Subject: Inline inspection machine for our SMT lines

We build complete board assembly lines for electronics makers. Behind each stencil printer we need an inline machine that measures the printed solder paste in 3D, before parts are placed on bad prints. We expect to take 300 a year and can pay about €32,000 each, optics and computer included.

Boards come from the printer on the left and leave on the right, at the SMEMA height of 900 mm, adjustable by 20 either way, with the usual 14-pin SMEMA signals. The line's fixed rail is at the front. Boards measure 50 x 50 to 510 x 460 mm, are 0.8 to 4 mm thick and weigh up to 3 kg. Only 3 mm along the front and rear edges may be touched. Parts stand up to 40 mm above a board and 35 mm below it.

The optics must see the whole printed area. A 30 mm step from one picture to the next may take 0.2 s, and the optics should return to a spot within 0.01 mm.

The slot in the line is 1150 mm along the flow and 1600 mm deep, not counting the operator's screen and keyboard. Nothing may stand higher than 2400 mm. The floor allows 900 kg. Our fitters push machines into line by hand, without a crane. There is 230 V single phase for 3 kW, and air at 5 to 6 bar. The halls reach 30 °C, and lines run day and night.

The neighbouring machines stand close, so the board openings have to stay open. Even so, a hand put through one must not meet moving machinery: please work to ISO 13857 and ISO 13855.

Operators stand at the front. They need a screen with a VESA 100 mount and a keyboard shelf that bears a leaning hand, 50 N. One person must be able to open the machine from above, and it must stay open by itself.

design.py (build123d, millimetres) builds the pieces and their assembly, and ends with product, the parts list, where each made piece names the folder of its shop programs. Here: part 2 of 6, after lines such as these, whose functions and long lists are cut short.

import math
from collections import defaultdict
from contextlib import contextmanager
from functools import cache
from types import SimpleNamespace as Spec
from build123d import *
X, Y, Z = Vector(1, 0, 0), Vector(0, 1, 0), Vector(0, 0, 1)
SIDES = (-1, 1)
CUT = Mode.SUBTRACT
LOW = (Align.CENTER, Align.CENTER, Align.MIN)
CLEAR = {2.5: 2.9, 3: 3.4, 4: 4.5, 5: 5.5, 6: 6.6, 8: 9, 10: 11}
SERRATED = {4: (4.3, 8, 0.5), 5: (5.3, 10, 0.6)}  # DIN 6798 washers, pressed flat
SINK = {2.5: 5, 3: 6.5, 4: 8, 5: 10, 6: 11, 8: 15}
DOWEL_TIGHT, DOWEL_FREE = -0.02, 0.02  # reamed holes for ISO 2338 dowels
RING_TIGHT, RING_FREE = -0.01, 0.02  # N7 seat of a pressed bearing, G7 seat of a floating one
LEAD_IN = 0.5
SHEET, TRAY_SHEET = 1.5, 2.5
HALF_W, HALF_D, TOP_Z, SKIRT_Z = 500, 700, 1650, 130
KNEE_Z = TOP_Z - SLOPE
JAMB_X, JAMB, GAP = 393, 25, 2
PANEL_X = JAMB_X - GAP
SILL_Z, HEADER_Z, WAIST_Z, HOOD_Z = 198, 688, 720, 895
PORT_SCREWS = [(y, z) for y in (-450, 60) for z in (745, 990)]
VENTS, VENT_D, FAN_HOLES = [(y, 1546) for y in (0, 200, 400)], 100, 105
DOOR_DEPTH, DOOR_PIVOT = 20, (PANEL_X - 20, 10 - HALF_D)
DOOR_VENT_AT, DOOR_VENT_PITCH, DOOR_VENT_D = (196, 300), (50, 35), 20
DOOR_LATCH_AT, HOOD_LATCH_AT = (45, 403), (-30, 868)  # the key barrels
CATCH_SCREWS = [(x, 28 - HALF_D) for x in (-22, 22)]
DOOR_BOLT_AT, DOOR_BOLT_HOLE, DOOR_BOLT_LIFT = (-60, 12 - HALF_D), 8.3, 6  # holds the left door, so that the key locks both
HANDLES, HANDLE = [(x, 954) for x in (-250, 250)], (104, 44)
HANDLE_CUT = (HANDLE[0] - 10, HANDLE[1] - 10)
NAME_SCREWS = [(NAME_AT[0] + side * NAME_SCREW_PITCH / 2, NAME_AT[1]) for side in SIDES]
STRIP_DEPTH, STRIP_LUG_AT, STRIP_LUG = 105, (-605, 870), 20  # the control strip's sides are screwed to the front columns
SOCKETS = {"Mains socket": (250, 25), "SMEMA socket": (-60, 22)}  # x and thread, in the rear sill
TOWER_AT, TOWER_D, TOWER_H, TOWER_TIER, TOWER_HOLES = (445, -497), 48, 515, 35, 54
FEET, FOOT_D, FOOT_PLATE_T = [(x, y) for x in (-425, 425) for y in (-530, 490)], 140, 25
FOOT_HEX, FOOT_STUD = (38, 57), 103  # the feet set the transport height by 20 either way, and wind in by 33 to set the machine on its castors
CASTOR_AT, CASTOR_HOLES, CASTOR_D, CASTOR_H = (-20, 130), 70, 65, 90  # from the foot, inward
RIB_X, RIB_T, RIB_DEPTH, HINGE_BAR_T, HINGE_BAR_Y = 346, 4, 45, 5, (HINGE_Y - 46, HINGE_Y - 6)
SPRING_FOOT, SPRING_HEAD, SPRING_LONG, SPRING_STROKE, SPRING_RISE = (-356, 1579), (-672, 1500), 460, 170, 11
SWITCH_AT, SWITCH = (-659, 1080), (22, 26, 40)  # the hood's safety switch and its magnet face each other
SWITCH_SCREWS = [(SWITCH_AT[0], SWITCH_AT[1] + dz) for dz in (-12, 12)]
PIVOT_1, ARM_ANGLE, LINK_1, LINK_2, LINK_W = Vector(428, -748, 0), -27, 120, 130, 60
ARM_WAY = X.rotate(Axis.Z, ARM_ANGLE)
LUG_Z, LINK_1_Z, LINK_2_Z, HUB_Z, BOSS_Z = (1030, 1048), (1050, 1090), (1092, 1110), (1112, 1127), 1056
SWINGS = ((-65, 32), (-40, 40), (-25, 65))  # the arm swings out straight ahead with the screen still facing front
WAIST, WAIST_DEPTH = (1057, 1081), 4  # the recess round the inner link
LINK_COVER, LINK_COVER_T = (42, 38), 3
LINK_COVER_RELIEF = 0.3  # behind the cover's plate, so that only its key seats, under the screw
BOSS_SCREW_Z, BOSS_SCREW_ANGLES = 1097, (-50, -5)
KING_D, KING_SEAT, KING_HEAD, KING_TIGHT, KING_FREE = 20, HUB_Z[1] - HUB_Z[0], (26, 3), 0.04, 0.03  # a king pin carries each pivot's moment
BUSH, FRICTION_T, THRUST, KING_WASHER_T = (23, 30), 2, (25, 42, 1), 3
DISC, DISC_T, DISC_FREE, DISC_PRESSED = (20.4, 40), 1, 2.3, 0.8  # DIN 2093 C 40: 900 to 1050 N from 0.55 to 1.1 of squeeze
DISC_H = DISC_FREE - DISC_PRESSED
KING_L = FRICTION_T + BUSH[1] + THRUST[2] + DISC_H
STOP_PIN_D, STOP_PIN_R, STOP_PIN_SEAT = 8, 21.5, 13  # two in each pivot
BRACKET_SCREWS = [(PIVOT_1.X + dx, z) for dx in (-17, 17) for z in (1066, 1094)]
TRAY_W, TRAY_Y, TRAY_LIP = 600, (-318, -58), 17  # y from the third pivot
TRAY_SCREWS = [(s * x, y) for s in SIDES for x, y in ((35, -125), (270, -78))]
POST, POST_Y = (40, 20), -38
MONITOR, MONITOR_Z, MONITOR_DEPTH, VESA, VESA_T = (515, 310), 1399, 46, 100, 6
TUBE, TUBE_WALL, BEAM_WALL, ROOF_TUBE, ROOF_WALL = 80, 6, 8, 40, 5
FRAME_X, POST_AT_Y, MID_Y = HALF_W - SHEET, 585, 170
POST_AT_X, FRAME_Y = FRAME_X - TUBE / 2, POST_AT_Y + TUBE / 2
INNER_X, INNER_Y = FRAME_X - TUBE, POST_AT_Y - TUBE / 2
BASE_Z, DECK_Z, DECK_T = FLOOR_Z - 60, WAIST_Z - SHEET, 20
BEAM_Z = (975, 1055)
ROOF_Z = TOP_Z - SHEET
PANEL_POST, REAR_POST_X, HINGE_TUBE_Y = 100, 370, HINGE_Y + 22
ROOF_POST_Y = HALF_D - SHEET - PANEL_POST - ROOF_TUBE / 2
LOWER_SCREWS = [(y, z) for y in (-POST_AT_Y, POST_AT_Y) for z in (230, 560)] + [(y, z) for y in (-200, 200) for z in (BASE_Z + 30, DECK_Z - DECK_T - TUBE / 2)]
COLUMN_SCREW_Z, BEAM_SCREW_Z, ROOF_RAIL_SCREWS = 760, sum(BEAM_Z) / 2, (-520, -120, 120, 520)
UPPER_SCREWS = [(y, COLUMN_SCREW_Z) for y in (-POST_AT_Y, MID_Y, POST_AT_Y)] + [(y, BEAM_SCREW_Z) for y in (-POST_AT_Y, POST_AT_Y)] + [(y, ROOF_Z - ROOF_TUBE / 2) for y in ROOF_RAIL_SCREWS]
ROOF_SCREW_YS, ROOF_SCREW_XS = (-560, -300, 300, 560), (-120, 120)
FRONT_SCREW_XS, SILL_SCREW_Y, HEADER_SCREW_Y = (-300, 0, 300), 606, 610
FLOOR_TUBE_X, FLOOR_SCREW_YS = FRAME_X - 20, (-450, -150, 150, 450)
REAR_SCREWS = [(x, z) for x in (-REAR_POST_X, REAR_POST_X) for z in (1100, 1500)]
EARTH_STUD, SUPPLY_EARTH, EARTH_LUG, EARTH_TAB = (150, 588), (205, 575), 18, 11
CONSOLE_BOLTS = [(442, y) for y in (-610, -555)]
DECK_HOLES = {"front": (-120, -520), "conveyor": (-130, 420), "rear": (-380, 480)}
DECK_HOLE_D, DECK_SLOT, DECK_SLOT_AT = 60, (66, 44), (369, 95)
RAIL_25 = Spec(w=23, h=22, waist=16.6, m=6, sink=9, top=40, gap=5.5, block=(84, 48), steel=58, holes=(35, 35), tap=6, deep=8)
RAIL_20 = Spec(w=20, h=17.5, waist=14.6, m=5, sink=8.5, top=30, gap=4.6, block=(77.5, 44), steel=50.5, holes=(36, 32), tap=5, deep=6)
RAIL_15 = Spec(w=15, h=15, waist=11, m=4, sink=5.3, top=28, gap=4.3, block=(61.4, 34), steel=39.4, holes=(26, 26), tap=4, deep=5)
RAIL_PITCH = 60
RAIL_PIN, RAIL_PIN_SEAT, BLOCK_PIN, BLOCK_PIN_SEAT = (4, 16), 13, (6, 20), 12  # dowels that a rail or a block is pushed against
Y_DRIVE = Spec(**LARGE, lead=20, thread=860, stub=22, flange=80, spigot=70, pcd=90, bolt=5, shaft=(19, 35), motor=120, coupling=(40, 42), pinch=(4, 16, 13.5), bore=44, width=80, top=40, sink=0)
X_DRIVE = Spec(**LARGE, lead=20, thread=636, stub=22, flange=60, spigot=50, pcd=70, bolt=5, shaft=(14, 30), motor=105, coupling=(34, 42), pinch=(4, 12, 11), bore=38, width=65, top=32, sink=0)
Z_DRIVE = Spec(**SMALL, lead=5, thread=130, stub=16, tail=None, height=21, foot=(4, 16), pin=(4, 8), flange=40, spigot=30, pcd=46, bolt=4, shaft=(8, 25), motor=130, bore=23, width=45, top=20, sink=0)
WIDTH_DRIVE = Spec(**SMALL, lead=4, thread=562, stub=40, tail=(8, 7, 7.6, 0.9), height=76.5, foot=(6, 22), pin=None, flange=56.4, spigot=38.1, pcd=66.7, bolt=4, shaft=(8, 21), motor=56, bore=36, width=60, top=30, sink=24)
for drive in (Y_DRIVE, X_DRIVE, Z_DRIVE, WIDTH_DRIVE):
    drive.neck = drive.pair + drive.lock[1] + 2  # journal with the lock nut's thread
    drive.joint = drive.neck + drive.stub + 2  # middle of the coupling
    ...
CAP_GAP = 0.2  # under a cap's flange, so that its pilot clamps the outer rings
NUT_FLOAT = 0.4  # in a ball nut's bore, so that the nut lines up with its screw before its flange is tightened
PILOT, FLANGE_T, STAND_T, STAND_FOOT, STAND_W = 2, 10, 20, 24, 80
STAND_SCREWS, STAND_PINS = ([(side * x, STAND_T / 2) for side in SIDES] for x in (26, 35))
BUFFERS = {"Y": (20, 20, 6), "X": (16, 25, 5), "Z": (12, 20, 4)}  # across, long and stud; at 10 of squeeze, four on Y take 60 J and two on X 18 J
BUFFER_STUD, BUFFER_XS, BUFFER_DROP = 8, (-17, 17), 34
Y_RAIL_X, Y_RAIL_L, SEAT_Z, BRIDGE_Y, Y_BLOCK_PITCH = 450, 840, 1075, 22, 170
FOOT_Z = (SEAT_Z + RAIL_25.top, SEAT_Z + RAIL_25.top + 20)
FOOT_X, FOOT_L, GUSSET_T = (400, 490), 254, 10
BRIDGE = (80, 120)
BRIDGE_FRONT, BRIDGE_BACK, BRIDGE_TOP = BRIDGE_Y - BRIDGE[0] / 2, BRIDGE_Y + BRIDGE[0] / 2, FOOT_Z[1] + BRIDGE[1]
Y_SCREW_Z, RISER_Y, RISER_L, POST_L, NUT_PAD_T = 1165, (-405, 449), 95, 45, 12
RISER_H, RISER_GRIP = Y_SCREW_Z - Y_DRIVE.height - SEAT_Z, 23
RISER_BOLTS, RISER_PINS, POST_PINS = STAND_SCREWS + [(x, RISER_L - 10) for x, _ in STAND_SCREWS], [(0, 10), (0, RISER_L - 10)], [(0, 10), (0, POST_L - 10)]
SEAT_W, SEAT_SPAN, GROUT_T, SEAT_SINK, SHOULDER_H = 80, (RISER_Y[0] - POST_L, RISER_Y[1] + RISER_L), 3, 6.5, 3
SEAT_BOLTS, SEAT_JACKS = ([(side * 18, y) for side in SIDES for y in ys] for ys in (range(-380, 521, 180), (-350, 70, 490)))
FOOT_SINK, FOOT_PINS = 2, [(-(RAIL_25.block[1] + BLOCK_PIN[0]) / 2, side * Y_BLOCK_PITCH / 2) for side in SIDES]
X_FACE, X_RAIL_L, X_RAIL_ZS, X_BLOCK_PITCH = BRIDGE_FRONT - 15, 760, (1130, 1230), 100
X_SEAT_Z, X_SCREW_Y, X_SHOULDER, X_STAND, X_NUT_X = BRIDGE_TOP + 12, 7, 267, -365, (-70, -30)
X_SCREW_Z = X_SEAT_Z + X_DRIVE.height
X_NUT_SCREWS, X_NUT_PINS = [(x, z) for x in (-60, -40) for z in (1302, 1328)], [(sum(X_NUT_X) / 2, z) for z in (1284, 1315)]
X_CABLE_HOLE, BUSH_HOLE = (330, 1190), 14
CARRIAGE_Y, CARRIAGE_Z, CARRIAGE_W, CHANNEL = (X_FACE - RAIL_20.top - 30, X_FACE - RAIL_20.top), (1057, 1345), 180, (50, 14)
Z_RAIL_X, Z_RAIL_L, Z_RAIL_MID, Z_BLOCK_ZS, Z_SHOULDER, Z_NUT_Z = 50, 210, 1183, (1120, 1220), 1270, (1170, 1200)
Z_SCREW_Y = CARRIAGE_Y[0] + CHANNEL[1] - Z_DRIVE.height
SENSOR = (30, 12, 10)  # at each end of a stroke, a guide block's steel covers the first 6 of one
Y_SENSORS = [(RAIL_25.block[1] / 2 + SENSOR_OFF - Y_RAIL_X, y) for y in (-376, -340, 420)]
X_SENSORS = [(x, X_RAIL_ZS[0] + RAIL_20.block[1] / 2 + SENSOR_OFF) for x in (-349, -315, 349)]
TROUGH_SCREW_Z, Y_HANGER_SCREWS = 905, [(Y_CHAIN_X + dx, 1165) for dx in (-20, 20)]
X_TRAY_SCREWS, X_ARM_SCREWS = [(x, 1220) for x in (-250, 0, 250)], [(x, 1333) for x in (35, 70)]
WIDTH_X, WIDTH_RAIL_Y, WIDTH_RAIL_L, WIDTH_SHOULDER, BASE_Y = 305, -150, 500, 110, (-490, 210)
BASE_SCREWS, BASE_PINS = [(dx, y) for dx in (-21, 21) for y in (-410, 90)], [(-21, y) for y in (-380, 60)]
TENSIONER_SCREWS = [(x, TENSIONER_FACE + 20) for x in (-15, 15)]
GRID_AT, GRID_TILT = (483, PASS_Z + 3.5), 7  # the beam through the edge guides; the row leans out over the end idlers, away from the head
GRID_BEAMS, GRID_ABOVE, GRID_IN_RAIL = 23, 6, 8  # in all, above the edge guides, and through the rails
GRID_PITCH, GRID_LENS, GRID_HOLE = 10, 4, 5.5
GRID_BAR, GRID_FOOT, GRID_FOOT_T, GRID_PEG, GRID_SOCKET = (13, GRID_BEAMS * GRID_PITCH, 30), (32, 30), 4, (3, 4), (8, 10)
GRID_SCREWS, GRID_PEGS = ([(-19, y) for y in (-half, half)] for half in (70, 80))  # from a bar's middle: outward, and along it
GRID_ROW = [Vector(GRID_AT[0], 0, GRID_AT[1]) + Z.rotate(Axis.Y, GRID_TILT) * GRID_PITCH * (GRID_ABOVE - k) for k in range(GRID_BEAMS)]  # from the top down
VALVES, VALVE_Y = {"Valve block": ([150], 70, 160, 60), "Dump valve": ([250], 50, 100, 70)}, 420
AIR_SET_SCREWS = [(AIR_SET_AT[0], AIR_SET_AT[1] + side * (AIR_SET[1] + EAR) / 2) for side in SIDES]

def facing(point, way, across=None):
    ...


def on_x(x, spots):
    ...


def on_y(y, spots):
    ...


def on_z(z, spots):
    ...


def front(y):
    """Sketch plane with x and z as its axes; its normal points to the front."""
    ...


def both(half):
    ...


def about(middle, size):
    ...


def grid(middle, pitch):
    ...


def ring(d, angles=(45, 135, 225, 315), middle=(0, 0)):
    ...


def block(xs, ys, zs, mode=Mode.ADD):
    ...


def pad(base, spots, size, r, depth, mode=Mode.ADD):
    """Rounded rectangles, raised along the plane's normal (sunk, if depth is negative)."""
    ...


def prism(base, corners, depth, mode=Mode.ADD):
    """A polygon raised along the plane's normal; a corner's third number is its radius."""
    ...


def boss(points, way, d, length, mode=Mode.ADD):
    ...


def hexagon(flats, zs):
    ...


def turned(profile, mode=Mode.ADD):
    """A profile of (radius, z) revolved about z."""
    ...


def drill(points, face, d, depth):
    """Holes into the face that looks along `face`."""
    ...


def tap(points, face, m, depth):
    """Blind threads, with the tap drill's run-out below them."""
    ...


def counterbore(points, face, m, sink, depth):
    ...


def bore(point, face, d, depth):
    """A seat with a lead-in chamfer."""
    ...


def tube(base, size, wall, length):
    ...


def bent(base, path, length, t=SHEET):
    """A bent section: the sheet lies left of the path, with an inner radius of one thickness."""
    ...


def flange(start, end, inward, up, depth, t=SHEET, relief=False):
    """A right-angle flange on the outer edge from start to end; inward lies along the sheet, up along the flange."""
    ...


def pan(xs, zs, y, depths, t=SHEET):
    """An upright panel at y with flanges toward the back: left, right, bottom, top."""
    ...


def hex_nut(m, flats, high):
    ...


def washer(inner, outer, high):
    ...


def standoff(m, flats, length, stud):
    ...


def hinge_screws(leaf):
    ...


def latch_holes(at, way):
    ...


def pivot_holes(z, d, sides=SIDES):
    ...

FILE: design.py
def door(side):
    zs = (SILL_Z + GAP, HEADER_Z - GAP - 0.2)
    with BuildPart() as leaf:
        pan(sorted((side * GAP, side * PANEL_X)), zs, -HALF_D, (DOOR_DEPTH,) * 4)
        with Locations(facing((side * DOOR_VENT_AT[0], -HALF_D, DOOR_VENT_AT[1]), -Y)):
            with GridLocations(*DOOR_VENT_PITCH, 5, 3):
                Hole(DOOR_VENT_D / 2, SHEET)
        for z in (zs[0] + SHEET, zs[1]):
            pivot_holes(z, 5.25, [side])
        if side > 0:
            latch_holes(DOOR_LATCH_AT, Z)
        else:
            drill([(*DOOR_BOLT_AT, zs[0] + SHEET)], Z, DOOR_BOLT_HOLE, SHEET)
            drill(on_y(-HALF_D, NAME_SCREWS), -Y, CLEAR[4], SHEET)
    return leaf.part


def make_left_door():
    return door(-1)


def make_right_door():
    return door(1)


def make_door_filter():
    with BuildPart() as mat:
        pad(Plane.XY, [(0, 0)], (4 * DOOR_VENT_PITCH[0] + 50, 2 * DOOR_VENT_PITCH[1] + 50), 8, 3)
    return mat.part


def make_door_bolt_body():
    seat, rim, top = DOOR_BOLT_HOLE / 2 + 0.04, 6.35, 3 + DOOR_BOLT_LIFT
    with BuildPart() as body:
        turned([(3.25, -SHEET), (seat, -SHEET), (seat, 0), (rim, 0), (rim, 14), (3.25, 14), (3.25, top), (4.6, top), (4.6, 1), (3.25, 1)])
        block((2.45, 4), both(3), (top, 14))
    return body.part


def make_door_bolt_pin():
    tip = -SHEET - DOOR_BOLT_LIFT
    with BuildPart() as pin:
        turned([(0, tip), (3.2, tip), (3.2, 1), (4.5, 1), (4.5, 3), (3.2, 3), (3.2, 14.2), (6.35, 14.2), (6.35, 20), (0, 20)])
        block((2.4, 4), both(3), (3, 14.2), CUT)  # a flat keeps the bevel toward the sill
        prism(Plane.YZ.offset(-4), [(-2.6, tip), (3.4, tip), (3.4, tip + 6 * math.tan(math.radians(40)))], 8, CUT)
    return pin.part


def make_pivot_pin():
    with BuildPart() as pin:
        turned([(0, -1), (4, -1), (4, 0), (2.54, 0), (2.54, SHEET), (2.5, SHEET), (2.5, 9), (1.8, 10), (0, 10)])
    return pin.part


def make_door_washer():
    return washer(5.2, 12, GAP)


def make_earth_tab():  # 6.3 mm blade
    with BuildPart() as tab:
        bent(Plane.YZ.offset(-3.15), [(-9, 0), (0.4, 0), (0.4, EARTH_TAB)], 6.3, 0.8)
    return tab.part


def make_earth_lug():
    with BuildPart() as lug:
        boss([(0, 0, 0)], Z, 10, 0.8)
        block((0, 10), both(2.5), (0, 0.8))
        boss([(9, 0, 2.6)], X, 5, EARTH_LUG - 9)
        drill([(0, 0, 0.8)], Z, 5.3, 0.8)
    return lug.part


def make_serrated_washer_m4():
    return washer(*SERRATED[4])


def make_serrated_washer_m5():
    return washer(*SERRATED[5])


def make_door_catch():
    with BuildPart() as catch:
        block(both(30), (DOOR_DEPTH - HALF_D, 36 - HALF_D), (0, 14))
        drill(on_z(14, CATCH_SCREWS), Z, CLEAR[4], 14)
    return catch.part


def make_rear_panel():
    with BuildPart() as panel:
        pan(both(PANEL_X), (WAIST_Z + 1, KNEE_Z - 2), -HALF_D, (20,) * 4)
        pad(front(-HALF_D), HANDLES, HANDLE_CUT, 3, -SHEET, CUT)
        drill(on_y(-HALF_D, REAR_SCREWS), -Y, 6.5, SHEET)
    return panel.part


def make_panel_standoff():
    return standoff(5, 10, PANEL_POST, 8)


def socket(d, mouth):
    with BuildPart() as part:
        turned([(0, -18), (d / 2, -18), (d / 2, 0), (d / 2 + 4, 0), (d / 2 + 4, 3), (d / 2, 3), (d / 2, 14), (mouth / 2, 14), (mouth / 2, 4), (0, 4)])
    return part.part


def make_mains_socket():
    return socket(SOCKETS["Mains socket"][1], 20)


def make_smema_socket():
    return socket(SOCKETS["SMEMA socket"][1], 17)


def make_panel_nut_m25():
    return hex_nut(25, 30, 5)


def fan_frame(side, holes, deep):
    with BuildPart() as frame:
        pad(Plane.XY, [(0, 0)], (side, side), 4, -deep)
        drill([(0, 0, -2)], Z, side - 4, deep)
        drill(on_z(0, grid((0, 0), (holes, holes))), Z, 4.4, deep)
        for r in range(int(side * 0.19), side // 2 - 6, 8):  # the finger guard's rings
            turned([(r, -3), (r + 6, -3), (r + 6, 1), (r, 1)], CUT)
        pad(Plane.XY, [(0, 0)], (side - 3, 3), 0, -2)
        pad(Plane.XY, [(0, 0)], (3, side - 3), 0, -2)
        boss([(0, 0, 0)], -Z, 8, deep - 6)
    return frame.part


def impeller(side, deep):
    with BuildPart() as wheel:
        boss([(0, 0, -4)], -Z, side * 0.36, deep - 6)
        with Locations(*[Rot(0, 0, 72 * k) * Pos(side * 0.3, 0, -1 - deep / 2) * Rot(35, 0, 0) for k in range(5)]):
            Box(side * 0.3, side * 0.18, 1.2)
        drill([(0, 0, -4)], Z, 8.1, deep - 10)
    return wheel.part


def make_cabinet_fan():
    return fan_frame(120, FAN_HOLES, 25)


def make_cabinet_impeller():
    return impeller(120, 25)


def make_tower_pole():
    with BuildPart() as pole:
        turned([(0, 0), (34, 0), (34, 3), (12, 3), (12, 7), (9, 7), (9, TOWER_H - 263), (0, TOWER_H - 263)])
        drill(on_z(3, [(x, 0) for x in both(TOWER_HOLES / 2)]), Z, CLEAR[4], 3)
    return pole.part


def make_tower_body():
    low = TOWER_H - 263
    with BuildPart() as body:
        boss([(0, 0, low)], Z, TOWER_D, 144)
        with Locations((0, 0, low + 7)):
            with PolarLocations(TOWER_D / 2, 10):  # the buzzer's slots
                Box(6, 4, 8, mode=CUT)
    return body.part


def make_tower_lens():
    with BuildPart() as lens:
        Cylinder(TOWER_D / 2, TOWER_TIER, align=LOW)
        chamfer(lens.edges().filter_by(GeomType.CIRCLE), 0.6)
    return lens.part


def make_tower_cap():
    with BuildPart() as cap:
        Cylinder(TOWER_D / 2, 263 - 144 - 3 * TOWER_TIER, align=LOW)
        fillet(cap.edges().group_by(Axis.Z)[-1], 3)
    return cap.part


def make_levelling_foot():
    rim = FOOT_D / 2
    with BuildPart() as foot:
        turned([(0, 0), (rim, 0), (rim, 9), (rim - 6, 13), (26, 33), (20, 36), (20, FOOT_HEX[0]), (0, FOOT_HEX[0])])
        hexagon(36, FOOT_HEX)
        boss([(0, 0, FOOT_HEX[1])], Z, 24, FOOT_STUD)
    return foot.part


CASTOR_AXLE = CASTOR_D / 2 - CASTOR_H


def make_castor_fork():
    with BuildPart() as fork:
        pad(Plane.XY, [(0, 0)], (90, 90), 6, -5)
        drill(on_z(0, grid((0, 0), (CASTOR_HOLES,) * 2)), Z, CLEAR[8], 5)
        boss([(0, 0, -5)], -Z, 52, 17)
        prism(Plane.YZ.offset(-27), [(-22, -18), (26, -18), (34, CASTOR_AXLE - 11, 10), (6, CASTOR_AXLE - 11, 10)], 54)
        block(both(23), (-40, 60), (-CASTOR_H, -23), CUT)
        boss([(-27, 20, CASTOR_AXLE)], X, 12, 54)
    return fork.part


def make_castor_wheel():
    with BuildPart() as wheel:
        boss([(-22.5, 20, CASTOR_AXLE)], X, CASTOR_D, 45)
        fillet(wheel.edges().filter_by(GeomType.CIRCLE), 5)
        drill([(22.5, 20, CASTOR_AXLE)], X, 12.1, 45)
    return wheel.part


# ---------------------------------------------------------------- console
def pivot_holder(at, face, depth, pin_way):
    """The side of a pivot that holds the king pin, pressed in from behind, and the stop pins."""
    at = Vector(at)
    if depth > KING_SEAT:
        drill([at - face * depth], -face, KING_HEAD[0] + 1, depth - KING_SEAT)
    bore(at - face * KING_SEAT, -face, KING_D, KING_SEAT)
    drill([at + pin_way * s * STOP_PIN_R for s in SIDES], face, STOP_PIN_D + DOWEL_TIGHT, depth)


def pivot_eye(at, face, depth, swing):
    """The side that turns on the king pin: the bush's bore, pocket for the disc spring, and the stop pins' slots."""
    at, play = Vector(at), 0.3
    short = math.degrees(play / STOP_PIN_R)
    bore(at, face, BUSH[0], depth)
    drill([at - face * depth], -face, THRUST[1] + 0.5, depth - BUSH[1])
    with BuildSketch(Plane.XY.offset(at.Z)) as slot:
        for middle in (0, 180):
            SlotArc(Edge.make_circle(STOP_PIN_R, Plane((at.X, at.Y, 0)), middle + swing[0] + short, middle + swing[1] - short), STOP_PIN_D + 2 * play)
    extrude(slot.sketch, 6, dir=-face, mode=CUT)


def make_console_bracket():
    x, back = PIVOT_1.X, -HALF_D - 14
    with BuildPart() as bracket:
        block(about(x, 64), (back, -HALF_D), (LUG_Z[0], HUB_Z[0]))
        block(about(x, 64), (PIVOT_1.Y, back), LUG_Z)
        boss([PIVOT_1 + Z * LUG_Z[0]], Z, 64, LUG_Z[1] - LUG_Z[0])
        counterbore(on_y(back, BRACKET_SCREWS), -Y, 6, 6.5, 14)
        pivot_holder(PIVOT_1 + Z * LUG_Z[1], Z, LUG_Z[1] - LUG_Z[0], ARM_WAY)
    return bracket.part


def link_blank(length, zs, wide=LINK_W):
    with BuildSketch(Plane.XY.offset(zs[0])) as shape:
        with Locations((length / 2, 0)):
            SlotCenterToCenter(length, wide)
    extrude(shape.sketch, zs[1] - zs[0])


COVER_SEAT = facing((LINK_1 / 2, WAIST_DEPTH - LINK_W / 2, sum(WAIST) / 2), -Y, X)


def make_inner_link():
    (low, top), high = LINK_1_Z, LINK_1_Z[1] - LINK_1_Z[0]
    with BuildPart() as link:
        link_blank(LINK_1, (low, WAIST[0]))
        link_blank(LINK_1, WAIST, LINK_W - 2 * WAIST_DEPTH)
        link_blank(LINK_1, (WAIST[1], top))
        pad(Plane.XY.offset(top), [(LINK_1 / 2, 0)], (56, LINK_W - 2 * WAIST_DEPTH - 12), 8, 10 - high, CUT)
        pivot_eye((0, 0, low), -Z, high, (-SWINGS[0][1], -SWINGS[0][0]))
        pivot_eye((LINK_1, 0, top), Z, high, SWINGS[1])
        drill([COVER_SEAT.position], -Y, 4, 6)
    return link.part


def make_link_cover():
    key = WAIST_DEPTH + LINK_COVER_RELIEF
    with BuildPart() as cover:
        pad(Plane.XY.offset(key), [(0, 0)], LINK_COVER, 8, LINK_COVER_T - LINK_COVER_RELIEF)
        pad(Plane.XY, [(0, 0)], (LINK_COVER[0] - 12, WAIST[1] - WAIST[0] - 0.4), 3, key)  # keys it in the link's recess
        drill([(0, 0, 0)], -Z, CLEAR[4], WAIST_DEPTH + LINK_COVER_T)
    return cover.part


def boss_screws(r):
    """The set screws that lock the third pivot's bush, at a distance from its axis."""
    return [facing((x, y, BOSS_SCREW_Z), Vector(x - LINK_2, y), Z) for x, y in ring(2 * r, BOSS_SCREW_ANGLES, (LINK_2, 0))]


def make_outer_link():
    with BuildPart() as link:
        link_blank(LINK_2, LINK_2_Z)
        boss([(LINK_2, 0, BOSS_Z)], Z, LINK_W, LINK_2_Z[0] - BOSS_Z)
        pivot_holder((0, 0, LINK_2_Z[0]), -Z, LINK_2_Z[1] - LINK_2_Z[0], X)
        pivot_eye((LINK_2, 0, LINK_2_Z[1]), Z, LINK_2_Z[1] - BOSS_Z, SWINGS[2])
        with Locations(*boss_screws(KING_D / 2)):
            Cylinder(2.5, LINK_W / 2, align=LOW, mode=CUT)
    return link.part


def make_console_hub():
    base, t, rim = Plane.XY.offset(HUB_Z[0]), HUB_Z[1] - HUB_Z[0], 24
    end, near, far = TRAY_W / 2 - 10, TRAY_Y[0] + 10, TRAY_Y[1] - 8
    half = [(32, 34, 28), (32, -30, 20), (75, far, 20), (end, far, 10), (end, near, 10)]
    with BuildPart() as hub:  # a ribbed frame inside the tray's lip, which bears a leaning hand
        prism(base, half + [(-x, y, r) for x, y, r in half[::-1]], t)
        prism(base, [(-70, -145, 8), (70, -145, 8), (240, near + rim, 8), (-240, near + rim, 8)], t, CUT)
        for s in SIDES:
            prism(base, [(s * 55, far - rim, 8), (s * (end - rim), far - rim, 8), (s * (end - rim), -268, 8)], t, CUT)
        pivot_holder((0, 0, HUB_Z[0]), -Z, t, ARM_WAY)
        drill(on_z(HUB_Z[1], [(x, POST_Y) for x in both(11)]), Z, CLEAR[6], t)
        drill(on_z(HUB_Z[1], TRAY_SCREWS), Z, 5, t)
    return hub.part


def make_monitor_post():
    with BuildPart() as post:
        block(both(POST[0] / 2), about(POST_Y, POST[1]), (HUB_Z[1], MONITOR_Z + 40))
        tap(on_z(HUB_Z[1], [(x, POST_Y) for x in both(11)]), -Z, 6, 18)
        drill(on_y(POST_Y + POST[1] / 2, [(0, z) for z in about(MONITOR_Z, 50)]), Y, CLEAR[5], POST[1])
    return post.part


def make_vesa_plate():  # VESA 100
    with BuildPart() as plate:
        pad(Plane.XY, [(0, 0)], (VESA + 20, VESA + 20), 8, VESA_T)
        drill(on_z(VESA_T, grid((0, 0), (VESA, VESA))), Z, 4.6, VESA_T)
        drill(on_z(VESA_T, [(0, y) for y in both(25)]), Z, 5, VESA_T)
    return plate.part


def make_keyboard_tray():
    top, half, clear = HUB_Z[1] + SHEET, TRAY_W / 2, 2 * SHEET + 0.5
    with BuildPart() as tray:
        block(both(half - clear), (TRAY_Y[0] + clear, TRAY_Y[1]), (HUB_Z[1], top))
        flange((clear - half, TRAY_Y[0], top), (half - clear, TRAY_Y[0], top), Y, -Z, TRAY_LIP)
        for side in SIDES:
            flange((side * half, TRAY_Y[0] + clear, top), (side * half, TRAY_Y[1], top), X * -side, -Z, TRAY_LIP)
        drill(on_z(top, TRAY_SCREWS), Z, CLEAR[5], SHEET)
    return tray.part


def make_monitor():
    with BuildPart() as case:
        with BuildSketch():
            RectangleRounded(200, 170, 20)
        with BuildSketch(Plane.XY.offset(MONITOR_DEPTH - 22)):
            RectangleRounded(MONITOR[0] - 60, MONITOR[1] - 50, 20)
        loft()
        pad(Plane.XY.offset(MONITOR_DEPTH), [(0, 0)], MONITOR, 4, -22)
        pad(Plane.XY.offset(MONITOR_DEPTH), [(0, 0)], (MONITOR[0] - 45, MONITOR[1] - 45), 0, -4, CUT)
        drill(on_z(0, grid((0, 0), (VESA, VESA))), -Z, 4, 10)
    return case.part


def make_screen():
    with BuildPart() as glass:
        pad(Plane.XY.offset(MONITOR_DEPTH - 4), [(0, 0)], (MONITOR[0] - 47.4, MONITOR[1] - 47.4), 0, 2)
    return glass.part


def make_keyboard():
    deck = Plane(origin=(0, 0, 15), x_dir=X, z_dir=Z.rotate(Axis.X, 5))
    with BuildPart() as keyboard:
        prism(Plane.YZ.offset(-210), [(-68, 0), (68, 0), (68, 15 + 68 * math.tan(math.radians(5)), 3), (-68, 15 - 68 * math.tan(math.radians(5)), 3)], 420)
        columns = [*range(14), 14.4, 15.4, 16.4, 17.8, 18.8, 19.8, 20.8]
        keys = [(19 * c - 197, 19 * row - 50 + 6 * (row == 5)) for c in columns for row in range(6) if not (row == 0 and 3 <= c <= 8 or row == 2 and 14 < c < 17)]
        pad(deck.offset(-1), keys, (14.5, 14.5), 0, 9)
        pad(deck.offset(-1), [(19 * 5.5 - 197, -50)], (109.5, 14.5), 0, 9)
    return keyboard.part


def make_mouse():
    with BuildPart() as mouse:
        prism(Plane.YZ.offset(-29), [(-54, 0), (54, 0), (54, 22, 18), (-10, 36, 60), (-54, 30, 24)], 58)
        pad(Plane.XY, [(0, 0)], (58, 108), 27, 40, Mode.INTERSECT)
        prism(Plane.XZ.offset(-60), [(-29, 0), (29, 0), (29, 33, 25), (-29, 33, 25)], 120, Mode.INTERSECT)
        boss([(-3, 30, 20)], X, 20, 6)
    return mouse.part


def make_king_pin():
    rim, seat, journal, back = KING_HEAD[0] / 2, (KING_D + KING_TIGHT) / 2, (KING_D - KING_FREE) / 2, -KING_SEAT - KING_HEAD[1]
    with BuildPart() as pin:
        turned([(0, back), (rim, back), (rim, -KING_SEAT), (seat, -KING_SEAT), (seat, -LEAD_IN), (journal, 0), (journal, KING_L - LEAD_IN), (journal - LEAD_IN, KING_L), (0, KING_L)])
        tap([(0, 0, KING_L)], Z, 8, 16)
    return pin.part


def make_pivot_bush():  # drawn 0.04 into its bore
    return washer(KING_D + 0.02, BUSH[0] + 0.04, BUSH[1])


def make_king_washer():  # DIN 440 R
    return washer(9, 28, KING_WASHER_T)


def make_disc_spring():  # drawn as pressed
    eye, rim = DISC[0] / 2, DISC[1] / 2
    with BuildPart() as disc:
        turned([(eye, DISC_H - DISC_T), (rim - 0.5, 0), (rim, 0), (rim, DISC_T), (eye + 0.5, DISC_H), (eye, DISC_H)])
    return disc.part


def make_thrust_washer():
    return washer(*THRUST)


def make_friction_washer():
    return washer(KING_D + 0.2, 34, FRICTION_T)


# ---------------------------------------------------------------- frame
def upright(zs, size, wall):
    tube(Plane.XY.offset(zs[0]), (size, size), wall, zs[1] - zs[0])


def crosswise(half, size, wall):
    tube(Plane.YZ.offset(-half), size, wall, 2 * half)


def lengthwise(half, size, wall):
    tube(front(half), size, wall, 2 * half)


def make_leg():
    with BuildPart() as leg:
        upright((BASE_Z, DECK_Z - DECK_T), TUBE, TUBE_WALL)
        drill(on_x(TUBE / 2, [(0, z) for y, z in LOWER_SCREWS if y == POST_AT_Y]), X, 4, TUBE_WALL)
    return leg.part


def grid_place(side, y, way):
    """A light grid's bar on a column's face: x points out of the cabinet, y along the bar, z along the beams."""
    middle = GRID_ROW[GRID_BEAMS // 2]
    return facing((side * middle.X, y, middle.Z), way, (X * side).rotate(Axis.Y, side * GRID_TILT))


def make_column():
    with BuildPart() as column:
        upright((DECK_Z, BEAM_Z[0]), TUBE, TUBE_WALL)
        drill([(TUBE / 2, 0, COLUMN_SCREW_Z)], X, 4, TUBE_WALL)
        drill([(-TUBE / 2, 0, TROUGH_SCREW_Z)], -X, 5, TUBE_WALL)
        drill(on_y(-TUBE / 2, [(-POST_AT_X - x, z) for x, z in AIR_SET_SCREWS]), -Y, 4, TUBE_WALL)
        for end in SIDES:  # either face takes a light grid's bar
            at = Pos(-POST_AT_X, 0) * grid_place(1, end * TUBE / 2, Y * end)
            for spots, d in ((GRID_SCREWS, 4), (GRID_PEGS, CLEAR[GRID_PEG[0]])):
                drill([(at * Pos(*p)).position for p in spots], Y * end, d, TUBE_WALL)
    return column.part


def make_strip_lug():
    with BuildPart() as lug:
        block((PANEL_X, INNER_X), both(STRIP_LUG / 2), both(STRIP_LUG / 2))
        tap([(PANEL_X, 0, 0)], -X, 5, 14)
    return lug.part


def make_floor_cross_tube():
    with BuildPart() as part:
        crosswise(INNER_X, (TUBE, 60), 5)
        drill(on_z(30, [(x, y - POST_AT_Y) for x, y in [EARTH_STUD, SUPPLY_EARTH] + [(x, SILL_SCREW_Y) for x in FRONT_SCREW_XS]]), Z, 5, 5)
    return part.part

def side_tube(size, wall, top_screws=()):
    with BuildPart() as part:
        lengthwise(INNER_Y, size, wall)
        drill(on_x(size[0] / 2, {(y, 0) for y, _ in LOWER_SCREWS if abs(y) < INNER_Y}), X, 4, wall)
        for y in top_screws:
            drill([(0, y, size[1] / 2)], Z, 5, wall)
    return part.part


def make_floor_side_tube():
    return side_tube((40, 60), 4, FLOOR_SCREW_YS)


def make_deck_side_tube():
    return side_tube((TUBE, TUBE), TUBE_WALL)


def make_cross_tube():
    with BuildPart() as part:
        crosswise(INNER_X, (TUBE, TUBE), TUBE_WALL)
    return part.part


def make_deck():
    with BuildPart() as deck:
        pad(Plane.XY, [(0, 0)], (2 * FRAME_X - 4, 2 * FRAME_Y), 5, -DECK_T)
        drill(on_z(0, DECK_HOLES.values()), Z, DECK_HOLE_D, DECK_T)
        pad(Plane.XY, [DECK_SLOT_AT], DECK_SLOT, 8, -DECK_T, CUT)
        tap(on_z(0, [(x, s * HEADER_SCREW_Y) for x in FRONT_SCREW_XS for s in SIDES] + TENSIONER_SCREWS), Z, 5, 11)
        drill(on_z(0, [(s * WIDTH_X + dx, y) for s in SIDES for dx, y in BASE_SCREWS]), Z, 6, DECK_T)
        drill(on_z(0, [(s * WIDTH_X + dx, y) for s in SIDES for dx, y in BASE_PINS]), Z, 6 + DOWEL_TIGHT, DECK_T)
        tap(on_z(0, ear_screws(VALVES, VALVE_Y)), Z, 4, 9)
    return deck.part


def make_foot_plate():
    with BuildPart() as plate:  # about the foot; the castor lies inward and behind it
        pad(Plane.XY, [(-38, 27)], (194, 344), 6, -FOOT_PLATE_T)
        drill([(0, 0, 0)], Z, 24, FOOT_PLATE_T)
        drill(on_z(0, grid(CASTOR_AT, (CASTOR_HOLES,) * 2)), Z, 8, FOOT_PLATE_T)
    return plate.part


def y_beam(side):
    with BuildPart() as beam:
        lengthwise(FRAME_Y, (TUBE, TUBE), BEAM_WALL)
        spots = [(y, z - BEAM_SCREW_Z) for y, z in UPPER_SCREWS + PORT_SCREWS if BEAM_Z[0] < z < BEAM_Z[1]]
        drill(on_x(side * TUBE / 2, spots), X * side, 4, BEAM_WALL)
        drill(on_z(TUBE / 2, [(side * (Y_RAIL_X - POST_AT_X) + x, y) for x, y in SEAT_BOLTS]), Z, 6, BEAM_WALL + 4)
        if side > 0:
            drill(on_z(TUBE / 2, [(x - POST_AT_X, y) for x, y in CONSOLE_BOLTS]), Z, 8, BEAM_WALL)
    return beam.part


def make_left_beam():
    return y_beam(-1)


def make_right_beam():
    return y_beam(1)


def make_roof_post():
    with BuildPart() as post:
        upright((BEAM_Z[1], ROOF_Z - ROOF_TUBE), ROOF_TUBE, ROOF_WALL)
        drill(on_y(ROOF_TUBE / 2, {(0, z) for _, z in REAR_SCREWS}), Y, 5, ROOF_WALL)
    return post.part


def make_roof_rail():
    with BuildPart() as rail:
        lengthwise(ROOF_POST_Y + ROOF_TUBE / 2, (ROOF_TUBE, ROOF_TUBE), ROOF_WALL)
        drill(on_x(ROOF_TUBE / 2, [(y, 0) for y in ROOF_RAIL_SCREWS]), X, 4, ROOF_WALL)
        drill(on_z(ROOF_TUBE / 2, [(0, y) for y in ROOF_SCREW_YS] + [(TOWER_AT[0] + TOWER_HOLES / 2 - FRAME_X + ROOF_TUBE / 2, TOWER_AT[1])]), Z, 4, ROOF_WALL)
    return rail.part


def make_roof_cross_tube():
    with BuildPart() as part:
        crosswise(FRAME_X - ROOF_TUBE, (ROOF_TUBE, ROOF_TUBE), ROOF_WALL)
        drill(on_z(ROOF_TUBE / 2, [(x, 0) for x in ROOF_SCREW_XS]), Z, 4, ROOF_WALL)
        drill(on_z(ROOF_TUBE / 2, [(x, 0) for x, _ in hinge_screws(1)]), Z, 5, ROOF_WALL)
        drill([(EARTH_STUD[0], 0, -ROOF_TUBE / 2)], -Z, 5, ROOF_WALL)
    return part.part


def make_spring_lug():
    face, (y, z) = HINGE_TUBE_Y - ROOF_TUBE / 2, SPRING_FOOT
    with BuildPart() as lug:
        prism(Plane.YZ, [(face, ROOF_Z - 24), (face - 12, ROOF_Z - 24, 3), (y - 14, z + 12, 8), (y - 14, z - 14, 10), (face + 30, z + 5, 5), (face + 30, ROOF_Z - ROOF_TUBE), (face, ROOF_Z - ROOF_TUBE)], RIB_T)
        drill(on_x(RIB_T, [SPRING_FOOT]), X, 6.5, RIB_T)
    return lug.part


def make_console_block():
    with BuildPart() as part:
        block(about(PIVOT_1.X, 60), (SHEET - HALF_D, -540), (BEAM_Z[1], BEAM_Z[1] + 50))
        counterbore(on_z(BEAM_Z[1] + 50, CONSOLE_BOLTS), Z, 8, 18, 50)
        tap(on_y(SHEET - HALF_D, BRACKET_SCREWS), -Y, 6, 14)
        tap(on_x(PIVOT_1.X - 30, SWITCH_SCREWS), -X, 4, 10)
    return part.part


def switch_case(seat, way, sink):
    face = seat + way * SWITCH[0]
    with BuildPart() as case:
        block((seat, face), about(SWITCH_AT[0], SWITCH[1]), about(SWITCH_AT[1], SWITCH[2]))
        counterbore(on_x(face, SWITCH_SCREWS), X * way, 4, sink, SWITCH[0])
    return case.part


def make_hood_switch():
    return switch_case(PIVOT_1.X - 30, -1, 9)


def make_hood_magnet():
    return switch_case(RIB_X + RIB_T, 1, 11)


def make_grid_bar():
    (wide, length, deep), (peg, peg_length) = GRID_BAR, GRID_PEG
    with BuildPart() as bar:  # sender and receiver have the same housing
        pad(Plane.XY, [(0, 0)], (wide, length), 2, deep)
        pad(Plane.XY, [((wide - GRID_FOOT[0]) / 2, y) for _, y in GRID_SCREWS], GRID_FOOT, 2, GRID_FOOT_T)
        boss(on_z(0, GRID_PEGS), -Z, peg, peg_length)
        chamfer(bar.edges().group_by(Axis.Z)[0], LEAD_IN)
        drill(on_z(GRID_FOOT_T, GRID_SCREWS), Z, 5, GRID_FOOT_T)
        boss([(-wide / 2, 0, deep / 2)], -X, *GRID_SOCKET)  # for a keyed M8 plug
        with Locations((0, 0, deep)):
            with GridLocations(0, GRID_PITCH, 1, GRID_BEAMS):
                Hole(GRID_LENS / 2, 1)
    return bar.part


# ---------------------------------------------------------------- guides
def rail_section(size, play):
    w, n, h = size.w / 2 + play, size.waist / 2 + play, size.h
    half = [(w, -play), (w, 0.45 * h), (n, 0.58 * h), (n, 0.68 * h), (w, 0.8 * h), (w, 0.95 * h + play), (w - 0.05 * h, h + play)]
    return half + [(-u, v) for u, v in half[::-1]]


def rail_holes(length):
    count = int((length - 16) // RAIL_PITCH) + 1
    return [(k - (count - 1) / 2) * RAIL_PITCH for k in range(count)]


def profile_rail(size, length):
    with BuildPart() as rail:
        prism(Plane.YZ.offset(-length / 2), rail_section(size, 0), length)
        counterbore(on_z(size.h, [(x, 0) for x in rail_holes(length)]), Z, size.m, size.sink, size.h)
    return rail.part


def guide_block(size):
    with BuildPart() as part:
        block(both(size.steel / 2), both(size.block[1] / 2), (size.gap, size.top))
        block(both(size.block[0] / 2), both(size.block[1] / 2 - 0.6), (size.gap, size.top - 1.5))  # end caps with their seals
        if size.w >= 20:
            boss([(-size.block[0] / 2, 0, size.top - 6)], -X, 6, 8)  # grease nipple
        prism(Plane.YZ.offset(-size.block[0] / 2), rail_section(size, 0.04), size.block[0], CUT)
        drill(on_z(size.top, grid((0, 0), size.holes)), Z, size.tap, size.deep)
    return part.part


def make_y_rail():
    return profile_rail(RAIL_25, Y_RAIL_L)


def make_y_block():
    return guide_block(RAIL_25)


def make_x_rail():
    return profile_rail(RAIL_20, X_RAIL_L)


def make_x_block():
    return guide_block(RAIL_20)


def make_z_rail():
    return profile_rail(RAIL_15, Z_RAIL_L)


def make_z_block():
    return guide_block(RAIL_15)


def make_width_rail():
    return profile_rail(RAIL_15, WIDTH_RAIL_L)


def make_width_block():
    return guide_block(RAIL_15)


def make_limit_sensor():
    with BuildPart() as sensor:
        pad(Plane.XY, [(0, 0)], SENSOR[:2], 1, SENSOR[2])
        counterbore([(0, 0, SENSOR[2])], Z, 3, 3.5, SENSOR[2])
    return sensor.part


def buffer(axis):
    d, length, m = BUFFERS[axis]
    with BuildPart() as part:
        turned([(0, -BUFFER_STUD), (m / 2, -BUFFER_STUD), (m / 2, 0), (d / 2, 0), (d / 2, length - 2), (d / 2 - 2, length), (0, length)])
    return part.part


def buffer_seats(axis, points, face):
    tap(points, face, BUFFERS[axis][2], BUFFER_STUD + 2)


# ---------------------------------------------------------------- ball screw drives
def ball_screw(d):
    r, j, e, end = d.d / 2, d.journal / 2, d.end / 2, -d.neck - d.stub
    tail = [(r, d.thread - 0.5), (r - 0.5, d.thread)]
    if d.tail:
        k, wide, groove, slot = d.tail[0] / 2, d.thread + d.tail[1], d.tail[2] / 2, d.tail[3]
        tail += [(k, d.thread), (k, wide), (groove, wide), (groove, wide + slot), (k, wide + slot), (k, wide + 3.5), (k - 0.5, wide + 4)]
    with BuildPart() as screw:  # the ball thread is drawn at its major diameter
        turned([(0, end), (e - 0.5, end), (e, end + 0.5), (e, -d.neck), (j, -d.neck), (j, 0), (r, 0), *tail, (0, tail[-1][1])])
    return screw.part


def ball_nut(d):
    body, length, rim, flats, pcd, m = d.nut
    with BuildPart() as nut:  # the flange seats on z = 0
        boss([(0, 0, -FLANGE_T)], Z, rim, FLANGE_T)
        block(both(rim), both(flats / 2), (-FLANGE_T, 0), Mode.INTERSECT)
        boss([(0, 0, 0)], Z, body - 0.04, length - FLANGE_T)
        drill([(0, 0, -FLANGE_T)], -Z, d.d, length)
        drill(on_z(0, ring(pcd, d.nut_angles)), Z, CLEAR[m], FLANGE_T)
    return nut.part


def nut_seat(d, at, depth, thread):
    """Bore and threads for a ball nut whose flange is placed by `at`."""
    face, middle = Plane(at).z_dir * -1, at.position
    bore(middle, face, d.nut[0] + NUT_FLOAT, depth)
    spots = [(at * Pos(*p)).position for p in ring(d.nut[4], d.nut_angles)]
    drill(spots, face, d.nut[5], depth) if thread == depth else tap(spots, face, d.nut[5], thread)


def inner_ring(hole, outside, wide):
    return washer(hole, hole + 0.32 * (outside - hole), wide)


def outer_ring(hole, outside, wide):
    seal, land, rim = (hole + 0.32 * (outside - hole)) / 2 + 0.03, outside / 2 - 0.14 * (outside - hole), outside / 2
    with BuildPart() as part:  # with its balls and seals
        turned([(seal, 0.3), (land, 0.3), (land, 0), (rim, 0), (rim, wide), (land, wide), (land, wide - 0.3), (seal, wide - 0.3)])
    return part.part


def drive_block(d):
    wall, back = -d.pair - 5, -d.length
    with BuildPart() as part:
        block(both(d.width / 2), (-d.height, d.top), (back, PILOT))
        block(both(d.width / 2), (-d.floor, d.top), (back + 10, wall), CUT)  # room for the lock nut and coupling
        bore((0, 0, PILOT), Z, d.race, d.pair + PILOT)
        drill([(0, 0, -d.pair)], Z, d.race - 4, 5)
        bore((0, 0, back), -Z, d.spigot + 0.02, 4)
        drill([(0, 0, back)], -Z, d.bore, 10)
        tap(on_z(PILOT, ring(d.cap[2])), Z, d.cap[3], 3 * d.cap[3])
        drill(on_z(back, ring(d.pcd, (45, 135))), -Z, d.bolt, 10)
        tap(on_z(back, ring(d.pcd, (225, 315))), -Z, d.bolt, 11)
        drill(on_y(-d.floor, d.feet), Y, CLEAR[d.foot[0]], d.height - d.floor)
        if d.sink:
            drill(on_y(-d.floor, d.feet), Y, SINK[d.foot[0]], d.sink)
        if d.pin:
            drill(on_y(-d.floor, d.pins), Y, d.pin[0] + DOWEL_FREE, d.height - d.floor)
        if d is X_DRIVE:
            buffer_seats("X", [(x, -BUFFER_DROP, PILOT) for x in BUFFER_XS], Z)
    return part.part


def drive_seat(d, at, depth, thread=None):
    """Threads and dowel holes under a drive block that is placed by `at`."""
    up, spots = Plane(at).y_dir, [[(at * Pos(x, -d.height, z)).position for x, z in row] for row in (d.feet, d.pins)]
    tap(spots[0], up, d.foot[0], thread) if thread else drill(spots[0], up, d.foot[0], depth)
    if d.pin:
        drill(spots[1], up, d.pin[0] + DOWEL_TIGHT, depth)


def bearing_cap(d):
    rim, t, hole, pilot = d.cap[0] / 2, d.cap[1], d.race / 2 - 3, d.race / 2 - 0.05
    with BuildPart() as cap:
        turned([(hole, 0), (pilot - 0.3, 0), (pilot, 0.3), (pilot, PILOT + CAP_GAP), (rim, PILOT + CAP_GAP), (rim, PILOT + t - 0.5), (rim - 0.5, PILOT + t), (hole, PILOT + t)])
        drill(on_z(PILOT + t, ring(d.cap[2])), Z, CLEAR[d.cap[3]], t)
    return cap.part


def lock_nut(d):
    (rim, high), nose = d.lock, d.journal / 2 + 2
    with BuildPart() as nut:
        turned([(d.journal / 2, 0), (nose, 0), (nose, -1), (rim / 2, -1), (rim / 2, -high), (d.journal / 2, -high)])
        with Locations((0, 0, -high)):
            with PolarLocations(rim / 2, 4):
                Box(3, 4, high - 1, align=LOW, mode=CUT)
    return nut.part


def pinch_seats(d):
    """Where the screws that draw a coupling's hubs shut bear."""
    _, length, x = d.pinch
    return [Vector(x, length / 4 + 0.5, z) for z in both(d.coupling[1] / 4 + 1.5)]


def coupling(d):
    rim, half = d.coupling[0] / 2, d.coupling[1] / 2
    with BuildPart() as part:  # two clamping hubs and the disc pack between them
        turned([(d.end / 2, half), (rim, half), (rim, 3), (rim - 2, 3), (rim - 2, -3), (rim, -3), (rim, -half), (d.shaft[0] / 2, -half), (d.shaft[0] / 2, -1), (0, -1), (0, 1), (d.end / 2, 1)])
        for way in SIDES:
            block((0, rim), both(0.5), (way * 3, way * half), CUT)
        seats, m = pinch_seats(d), d.pinch[0]
        drill(seats, -Y, SINK[m], rim)
        drill(seats, Y, CLEAR[m], seats[0].Y)
        drill(seats, Y, m, 2 * rim)
    return part.part


def motor_body(d, length):
    half, corner = d.flange / 2, d.flange - (d.pcd / 2 - SINK[d.bolt] / 2 - 0.5) * math.sqrt(2)
    pad(Plane.XY, [(0, 0)], (d.flange, d.flange), 3, -7)
    prism(Plane.XY, [p for a, b in ((1, 1), (-1, 1), (-1, -1), (1, -1)) for p in [(a * half, b * (half - corner)), (a * (half - corner), b * half)][::a * b]], -length)
    boss([(0, 0, 0)], Z, d.spigot - 0.02, 2.5)
    drill(on_z(0, ring(d.pcd)), Z, CLEAR[d.bolt], 7)
    drill([(0, 0, 2.5)], Z, d.shaft[0] + 0.06, 32.5)


def servo(d, length):
    with BuildPart() as motor:
        motor_body(d, length)
        block(both(8), (d.flange / 2, d.flange / 2 + 12), (-length + 4, -length + 26))  # keyed socket of the power lead
    return motor.part


def encoder(d):
    with BuildPart() as cap:
        boss([(0, 0, 25 - d.motor)], -Z, 0.72 * d.flange, 25)
        block(both(7), (0, d.flange / 2 + 12), (3 - d.motor, 21 - d.motor))  # keyed socket of the encoder's lead
    return cap.part


def rotor(d):
    with BuildPart() as shaft:
        turned([(0, -29.9), (d.shaft[0] / 2, -29.9), (d.shaft[0] / 2, d.shaft[1] - 0.5), (d.shaft[0] / 2 - 0.5, d.shaft[1]), (0, d.shaft[1])])
    return shaft.part


def circlip(shaft, groove, t):
    with BuildPart() as clip:
        boss([(0, 0.04 * shaft, 0)], Z, 1.22 * shaft, t)
        block(both(0.25 * shaft), (-shaft / 2 - 2.4, 0), (0, t))
        drill([(0, 0, t)], Z, groove, t)
        block(both(0.5), (-shaft, 0), (0, t), CUT)
    return clip.part


def make_y_buffer():
    return buffer("Y")


def make_x_buffer():
    return buffer("X")


def make_z_buffer():
    return buffer("Z")


def make_y_screw():
    return ball_screw(Y_DRIVE)


def make_x_screw():
    return ball_screw(X_DRIVE)


def make_z_screw():
    return ball_screw(Z_DRIVE)


def make_width_screw():
    return ball_screw(WIDTH_DRIVE)


def make_y_nut():
    return ball_nut(Y_DRIVE)


def make_x_nut():
    return ball_nut(X_DRIVE)


def make_z_nut():
    return ball_nut(Z_DRIVE)


def make_width_nut():
    return ball_nut(WIDTH_DRIVE)


def make_y_drive_block():
    return drive_block(Y_DRIVE)


def make_x_drive_block():
    return drive_block(X_DRIVE)


def make_z_drive_block():
    return drive_block(Z_DRIVE)


def make_width_drive_block():
    return drive_block(WIDTH_DRIVE)


def make_large_cap():
    return bearing_cap(Y_DRIVE)


def make_small_cap():
    return bearing_cap(Z_DRIVE)


def make_large_pair_inner():
    return inner_ring(15, 32, 18)


def make_large_pair_outer():
    return outer_ring(15, 32, 18)


def make_small_pair_inner():
    return inner_ring(10, 26, 16)


def make_small_pair_outer():
    return outer_ring(10, 26, 16)


def make_large_tail_inner():
    return inner_ring(15, 32, 9)


def make_large_tail_outer():
    return outer_ring(15, 32, 9)


def make_small_tail_inner():
    return inner_ring(8, 22, 7)


def make_small_tail_outer():
    return outer_ring(8, 22, 7)


def make_large_circlip():
    return circlip(15, 14.3, 1)


def make_small_circlip():
    return circlip(8, 7.6, 0.8)


def make_large_lock_nut():
    return lock_nut(Y_DRIVE)


def make_small_lock_nut():
    return lock_nut(Z_DRIVE)


def make_y_coupling():
    return coupling(Y_DRIVE)


def make_x_coupling():
    return coupling(X_DRIVE)


def make_small_coupling():
    return coupling(Z_DRIVE)


def make_y_servo():
    return servo(Y_DRIVE, Y_DRIVE.motor - 25)


def make_x_servo():
    return servo(X_DRIVE, X_DRIVE.motor - 25)


def make_z_servo():
    return servo(Z_DRIVE, Z_DRIVE.motor - 60)


def make_z_brake():
    with BuildPart() as brake:
        boss([(0, 0, 60 - Z_DRIVE.motor)], -Z, 36, 35)
    return brake.part


def make_y_encoder():
    return encoder(Y_DRIVE)


def make_x_encoder():
    return encoder(X_DRIVE)


def make_z_encoder():
    return encoder(Z_DRIVE)


def make_y_rotor():
    return rotor(Y_DRIVE)


def make_x_rotor():
    return rotor(X_DRIVE)


def make_z_rotor():
    return rotor(Z_DRIVE)


def make_width_motor():  # NEMA 23
    with BuildPart() as motor:
        motor_body(WIDTH_DRIVE, WIDTH_DRIVE.motor)
    return motor.part


def make_width_rotor():
    return rotor(WIDTH_DRIVE)


def make_end_stand():
    low = -X_DRIVE.height
    with BuildPart() as stand:
        block(both(STAND_W / 2), (low, low + STAND_FOOT), (0, STAND_T))
        block(both(20), (low, 22), (0, STAND_T))
        bore((0, 0, 0), -Z, X_DRIVE.race + RING_FREE, STAND_T)
        drill(on_y(low + STAND_FOOT, STAND_SCREWS), Y, CLEAR[6], STAND_FOOT)
        drill(on_y(low + STAND_FOOT, STAND_PINS), Y, 4 + DOWEL_FREE, STAND_FOOT)
        buffer_seats("X", [(x, -BUFFER_DROP, 0) for x in BUFFER_XS], -Z)
    return stand.part


# ---------------------------------------------------------------- gantry
Y_AXIS = facing((-Y_RAIL_X, RISER_Y[1] + PILOT, Y_SCREW_Z), -Y, X)
X_AXIS = facing((X_SHOULDER, X_SCREW_Y, X_SCREW_Z), -X, -Y)
Z_AXIS = facing((0, Z_SCREW_Y, Z_SHOULDER), -Z, X)
Y_NUT = facing((-Y_RAIL_X, BRIDGE_BACK + NUT_PAD_T, Y_SCREW_Z), -Y, X)
X_NUT = facing((X_NUT_X[0], X_SCREW_Y, X_SCREW_Z), X, Y)
Z_NUT = facing((0, Z_SCREW_Y, Z_NUT_Z[1]), -Z, X)
X_BLOCKS = [(x, z) for x in both(X_BLOCK_PITCH / 2) for z in X_RAIL_ZS]
Z_BLOCKS = [(x, z) for x in both(Z_RAIL_X) for z in Z_BLOCK_ZS]


def make_rail_seat():
    t, (near, far) = SEAT_Z - BEAM_Z[1] - GROUT_T, RISER_Y
    with BuildPart() as seat:  # rail and risers share one face, so that the screw lies parallel to its rail
        block(both(SEAT_W / 2), SEAT_SPAN, (-t, 0))
        block((-SEAT_W / 2, -RAIL_25.w / 2), about(BRIDGE_Y, Y_RAIL_L), (0, SHOULDER_H))  # the rail's shoulder
        counterbore(on_z(SHOULDER_H, SEAT_BOLTS), Z, 6, SHOULDER_H + SEAT_SINK, SHOULDER_H + t)
        threads = SEAT_JACKS + [(0, BRIDGE_Y + y) for y in rail_holes(Y_RAIL_L)] + [(x, far + y) for x, y in RISER_BOLTS] + [(x, near - y) for x, y in STAND_SCREWS]
        drill(on_z(SHOULDER_H, threads), Z, 6, SHOULDER_H + t)
        drill(on_z(0, {(x, far + y) for x, y in RISER_PINS + POST_PINS} | {(x, near - y) for x, y in POST_PINS}), Z, 6 + DOWEL_TIGHT, t)
        tap(on_z(0, [(x + Y_RAIL_X, y) for x, y in Y_SENSORS]), Z, 3, 8)
    return seat.part


def make_seat_grout():
    with BuildPart() as bed:
        block(both(SEAT_W / 2 - 10), SEAT_SPAN, (0, GROUT_T))
        drill(on_z(GROUT_T, SEAT_BOLTS + SEAT_JACKS), Z, CLEAR[6], GROUT_T)
    return bed.part


def seat_block(wide, length, high, pins):
    """A block that stands on two dowels at a rail's end."""
    block(both(wide / 2), (0, length), (0, high))
    drill(on_z(0, pins), -Z, 6 + DOWEL_FREE, 12)


def make_riser():
    with BuildPart() as riser:  # under the drive block
        seat_block(70, RISER_L, RISER_H, RISER_PINS)
        counterbore(on_z(RISER_H, RISER_BOLTS), Z, 6, RISER_H - RISER_GRIP, RISER_H)
        drive_seat(Y_DRIVE, facing((0, PILOT, RISER_H + Y_DRIVE.height), -Y, X), 12, 17)
    return riser.part


def make_stand_riser():
    with BuildPart() as riser:  # the end stand's screws pass through it
        seat_block(STAND_W, POST_L, RISER_H, POST_PINS)
        drill(on_z(RISER_H, STAND_SCREWS), Z, CLEAR[6], RISER_H)
        drill(on_z(RISER_H, STAND_PINS), Z, 4 + DOWEL_TIGHT, 12)
    return riser.part


def make_buffer_post():
    high = FOOT_Z[1] + 2 - SEAT_Z
    with BuildPart() as post:  # stops the bridge's right foot as the risers stop its left one
        seat_block(70, POST_L, high, POST_PINS)
        counterbore(on_z(high, STAND_SCREWS), Z, 6, high - RISER_GRIP, high)
    return post.part


def make_bridge_tube():
    middle = BRIDGE_TOP - BRIDGE[1] / 2
    with BuildPart() as beam:
        tube(Plane(origin=(-FOOT_X[1] + 5, BRIDGE_Y, middle), x_dir=Y, z_dir=X), BRIDGE, TUBE_WALL, 2 * FOOT_X[1] - 10)
        drill([(-Y_RAIL_X, BRIDGE_BACK, Y_SCREW_Z)], Y, 42, BRIDGE[0])
        drill(on_y(BRIDGE_BACK, [X_CABLE_HOLE]), Y, BUSH_HOLE, BRIDGE[0])
        drill(on_y(BRIDGE_BACK, X_TRAY_SCREWS + Y_HANGER_SCREWS), Y, 5, TUBE_WALL)
    return beam.part


def make_bridge_foot():
    t = FOOT_Z[1] - FOOT_Z[0]
    with BuildPart() as foot:
        block([x - Y_RAIL_X for x in FOOT_X], both(FOOT_L / 2), (0, t))
        counterbore(on_z(t, [p for y in both(Y_BLOCK_PITCH / 2) for p in grid((0, y), RAIL_25.holes)]), Z, 6, FOOT_SINK, t)
        drill(on_z(0, FOOT_PINS), -Z, BLOCK_PIN[0] + DOWEL_TIGHT, BLOCK_PIN_SEAT)
        for end in SIDES:
            buffer_seats("Y", [(x, end * FOOT_L / 2, t / 2) for x in BUFFER_XS], Y * end)
    return foot.part


def make_gusset():
    with BuildPart() as gusset:
        prism(Plane.YZ, [(0, 0), (78, 0), (78, 12, 3), (12, 105, 3), (0, 105)], GUSSET_T)
    return gusset.part


def make_nut_pad():
    with BuildPart() as part:
        block(both(32), both(Y_SCREW_Z - FOOT_Z[1]), (0, NUT_PAD_T))
        nut_seat(Y_DRIVE, Location(), NUT_PAD_T, NUT_PAD_T)
    return part.part


def make_rail_plate():
    half, low, t = X_RAIL_L / 2 + 5, X_RAIL_ZS[0] - 25, BRIDGE_FRONT - X_FACE
    with BuildPart() as plate:
        block(both(half), (X_FACE, BRIDGE_FRONT), (low, BRIDGE_TOP))
        block(both(half), (X_FACE - 3, X_FACE), (low, X_RAIL_ZS[0] - RAIL_20.w / 2))  # the lower rail's shoulder
        drill(on_y(X_FACE, [(x, z) for x in rail_holes(X_RAIL_L) for z in X_RAIL_ZS]), -Y, 5, t)
        drill(on_y(X_FACE, [X_CABLE_HOLE]), -Y, BUSH_HOLE, t)
        tap(on_y(X_FACE, X_SENSORS), -Y, 3, 8)
    return plate.part


def make_screw_seat():
    t = X_SEAT_Z - BRIDGE_TOP
    with BuildPart() as seat:
        block((X_STAND - STAND_T - 5, X_SHOULDER + X_DRIVE.length + 4), about(X_SCREW_Y, 80), (BRIDGE_TOP, X_SEAT_Z))
        drive_seat(X_DRIVE, X_AXIS, t)
        for spots, d in ((STAND_SCREWS, 6), (STAND_PINS, 4 + DOWEL_TIGHT)):
            drill(on_z(X_SEAT_Z, [(X_STAND - along, X_SCREW_Y + across) for across, along in spots]), Z, d, t)
    return seat.part


def make_x_nut_bracket():
    with BuildPart() as bracket:
        block(X_NUT_X, (CARRIAGE_Y[1], X_SCREW_Y + 33), (X_SEAT_Z + 3, X_SCREW_Z + 29))
        nut_seat(X_DRIVE, X_NUT, X_NUT_X[1] - X_NUT_X[0], 13)
        tap(on_y(CARRIAGE_Y[1], X_NUT_SCREWS), -Y, 6, 16)
        drill(on_y(CARRIAGE_Y[1], X_NUT_PINS), -Y, BLOCK_PIN[0] + DOWEL_FREE, 10)
    return bracket.part
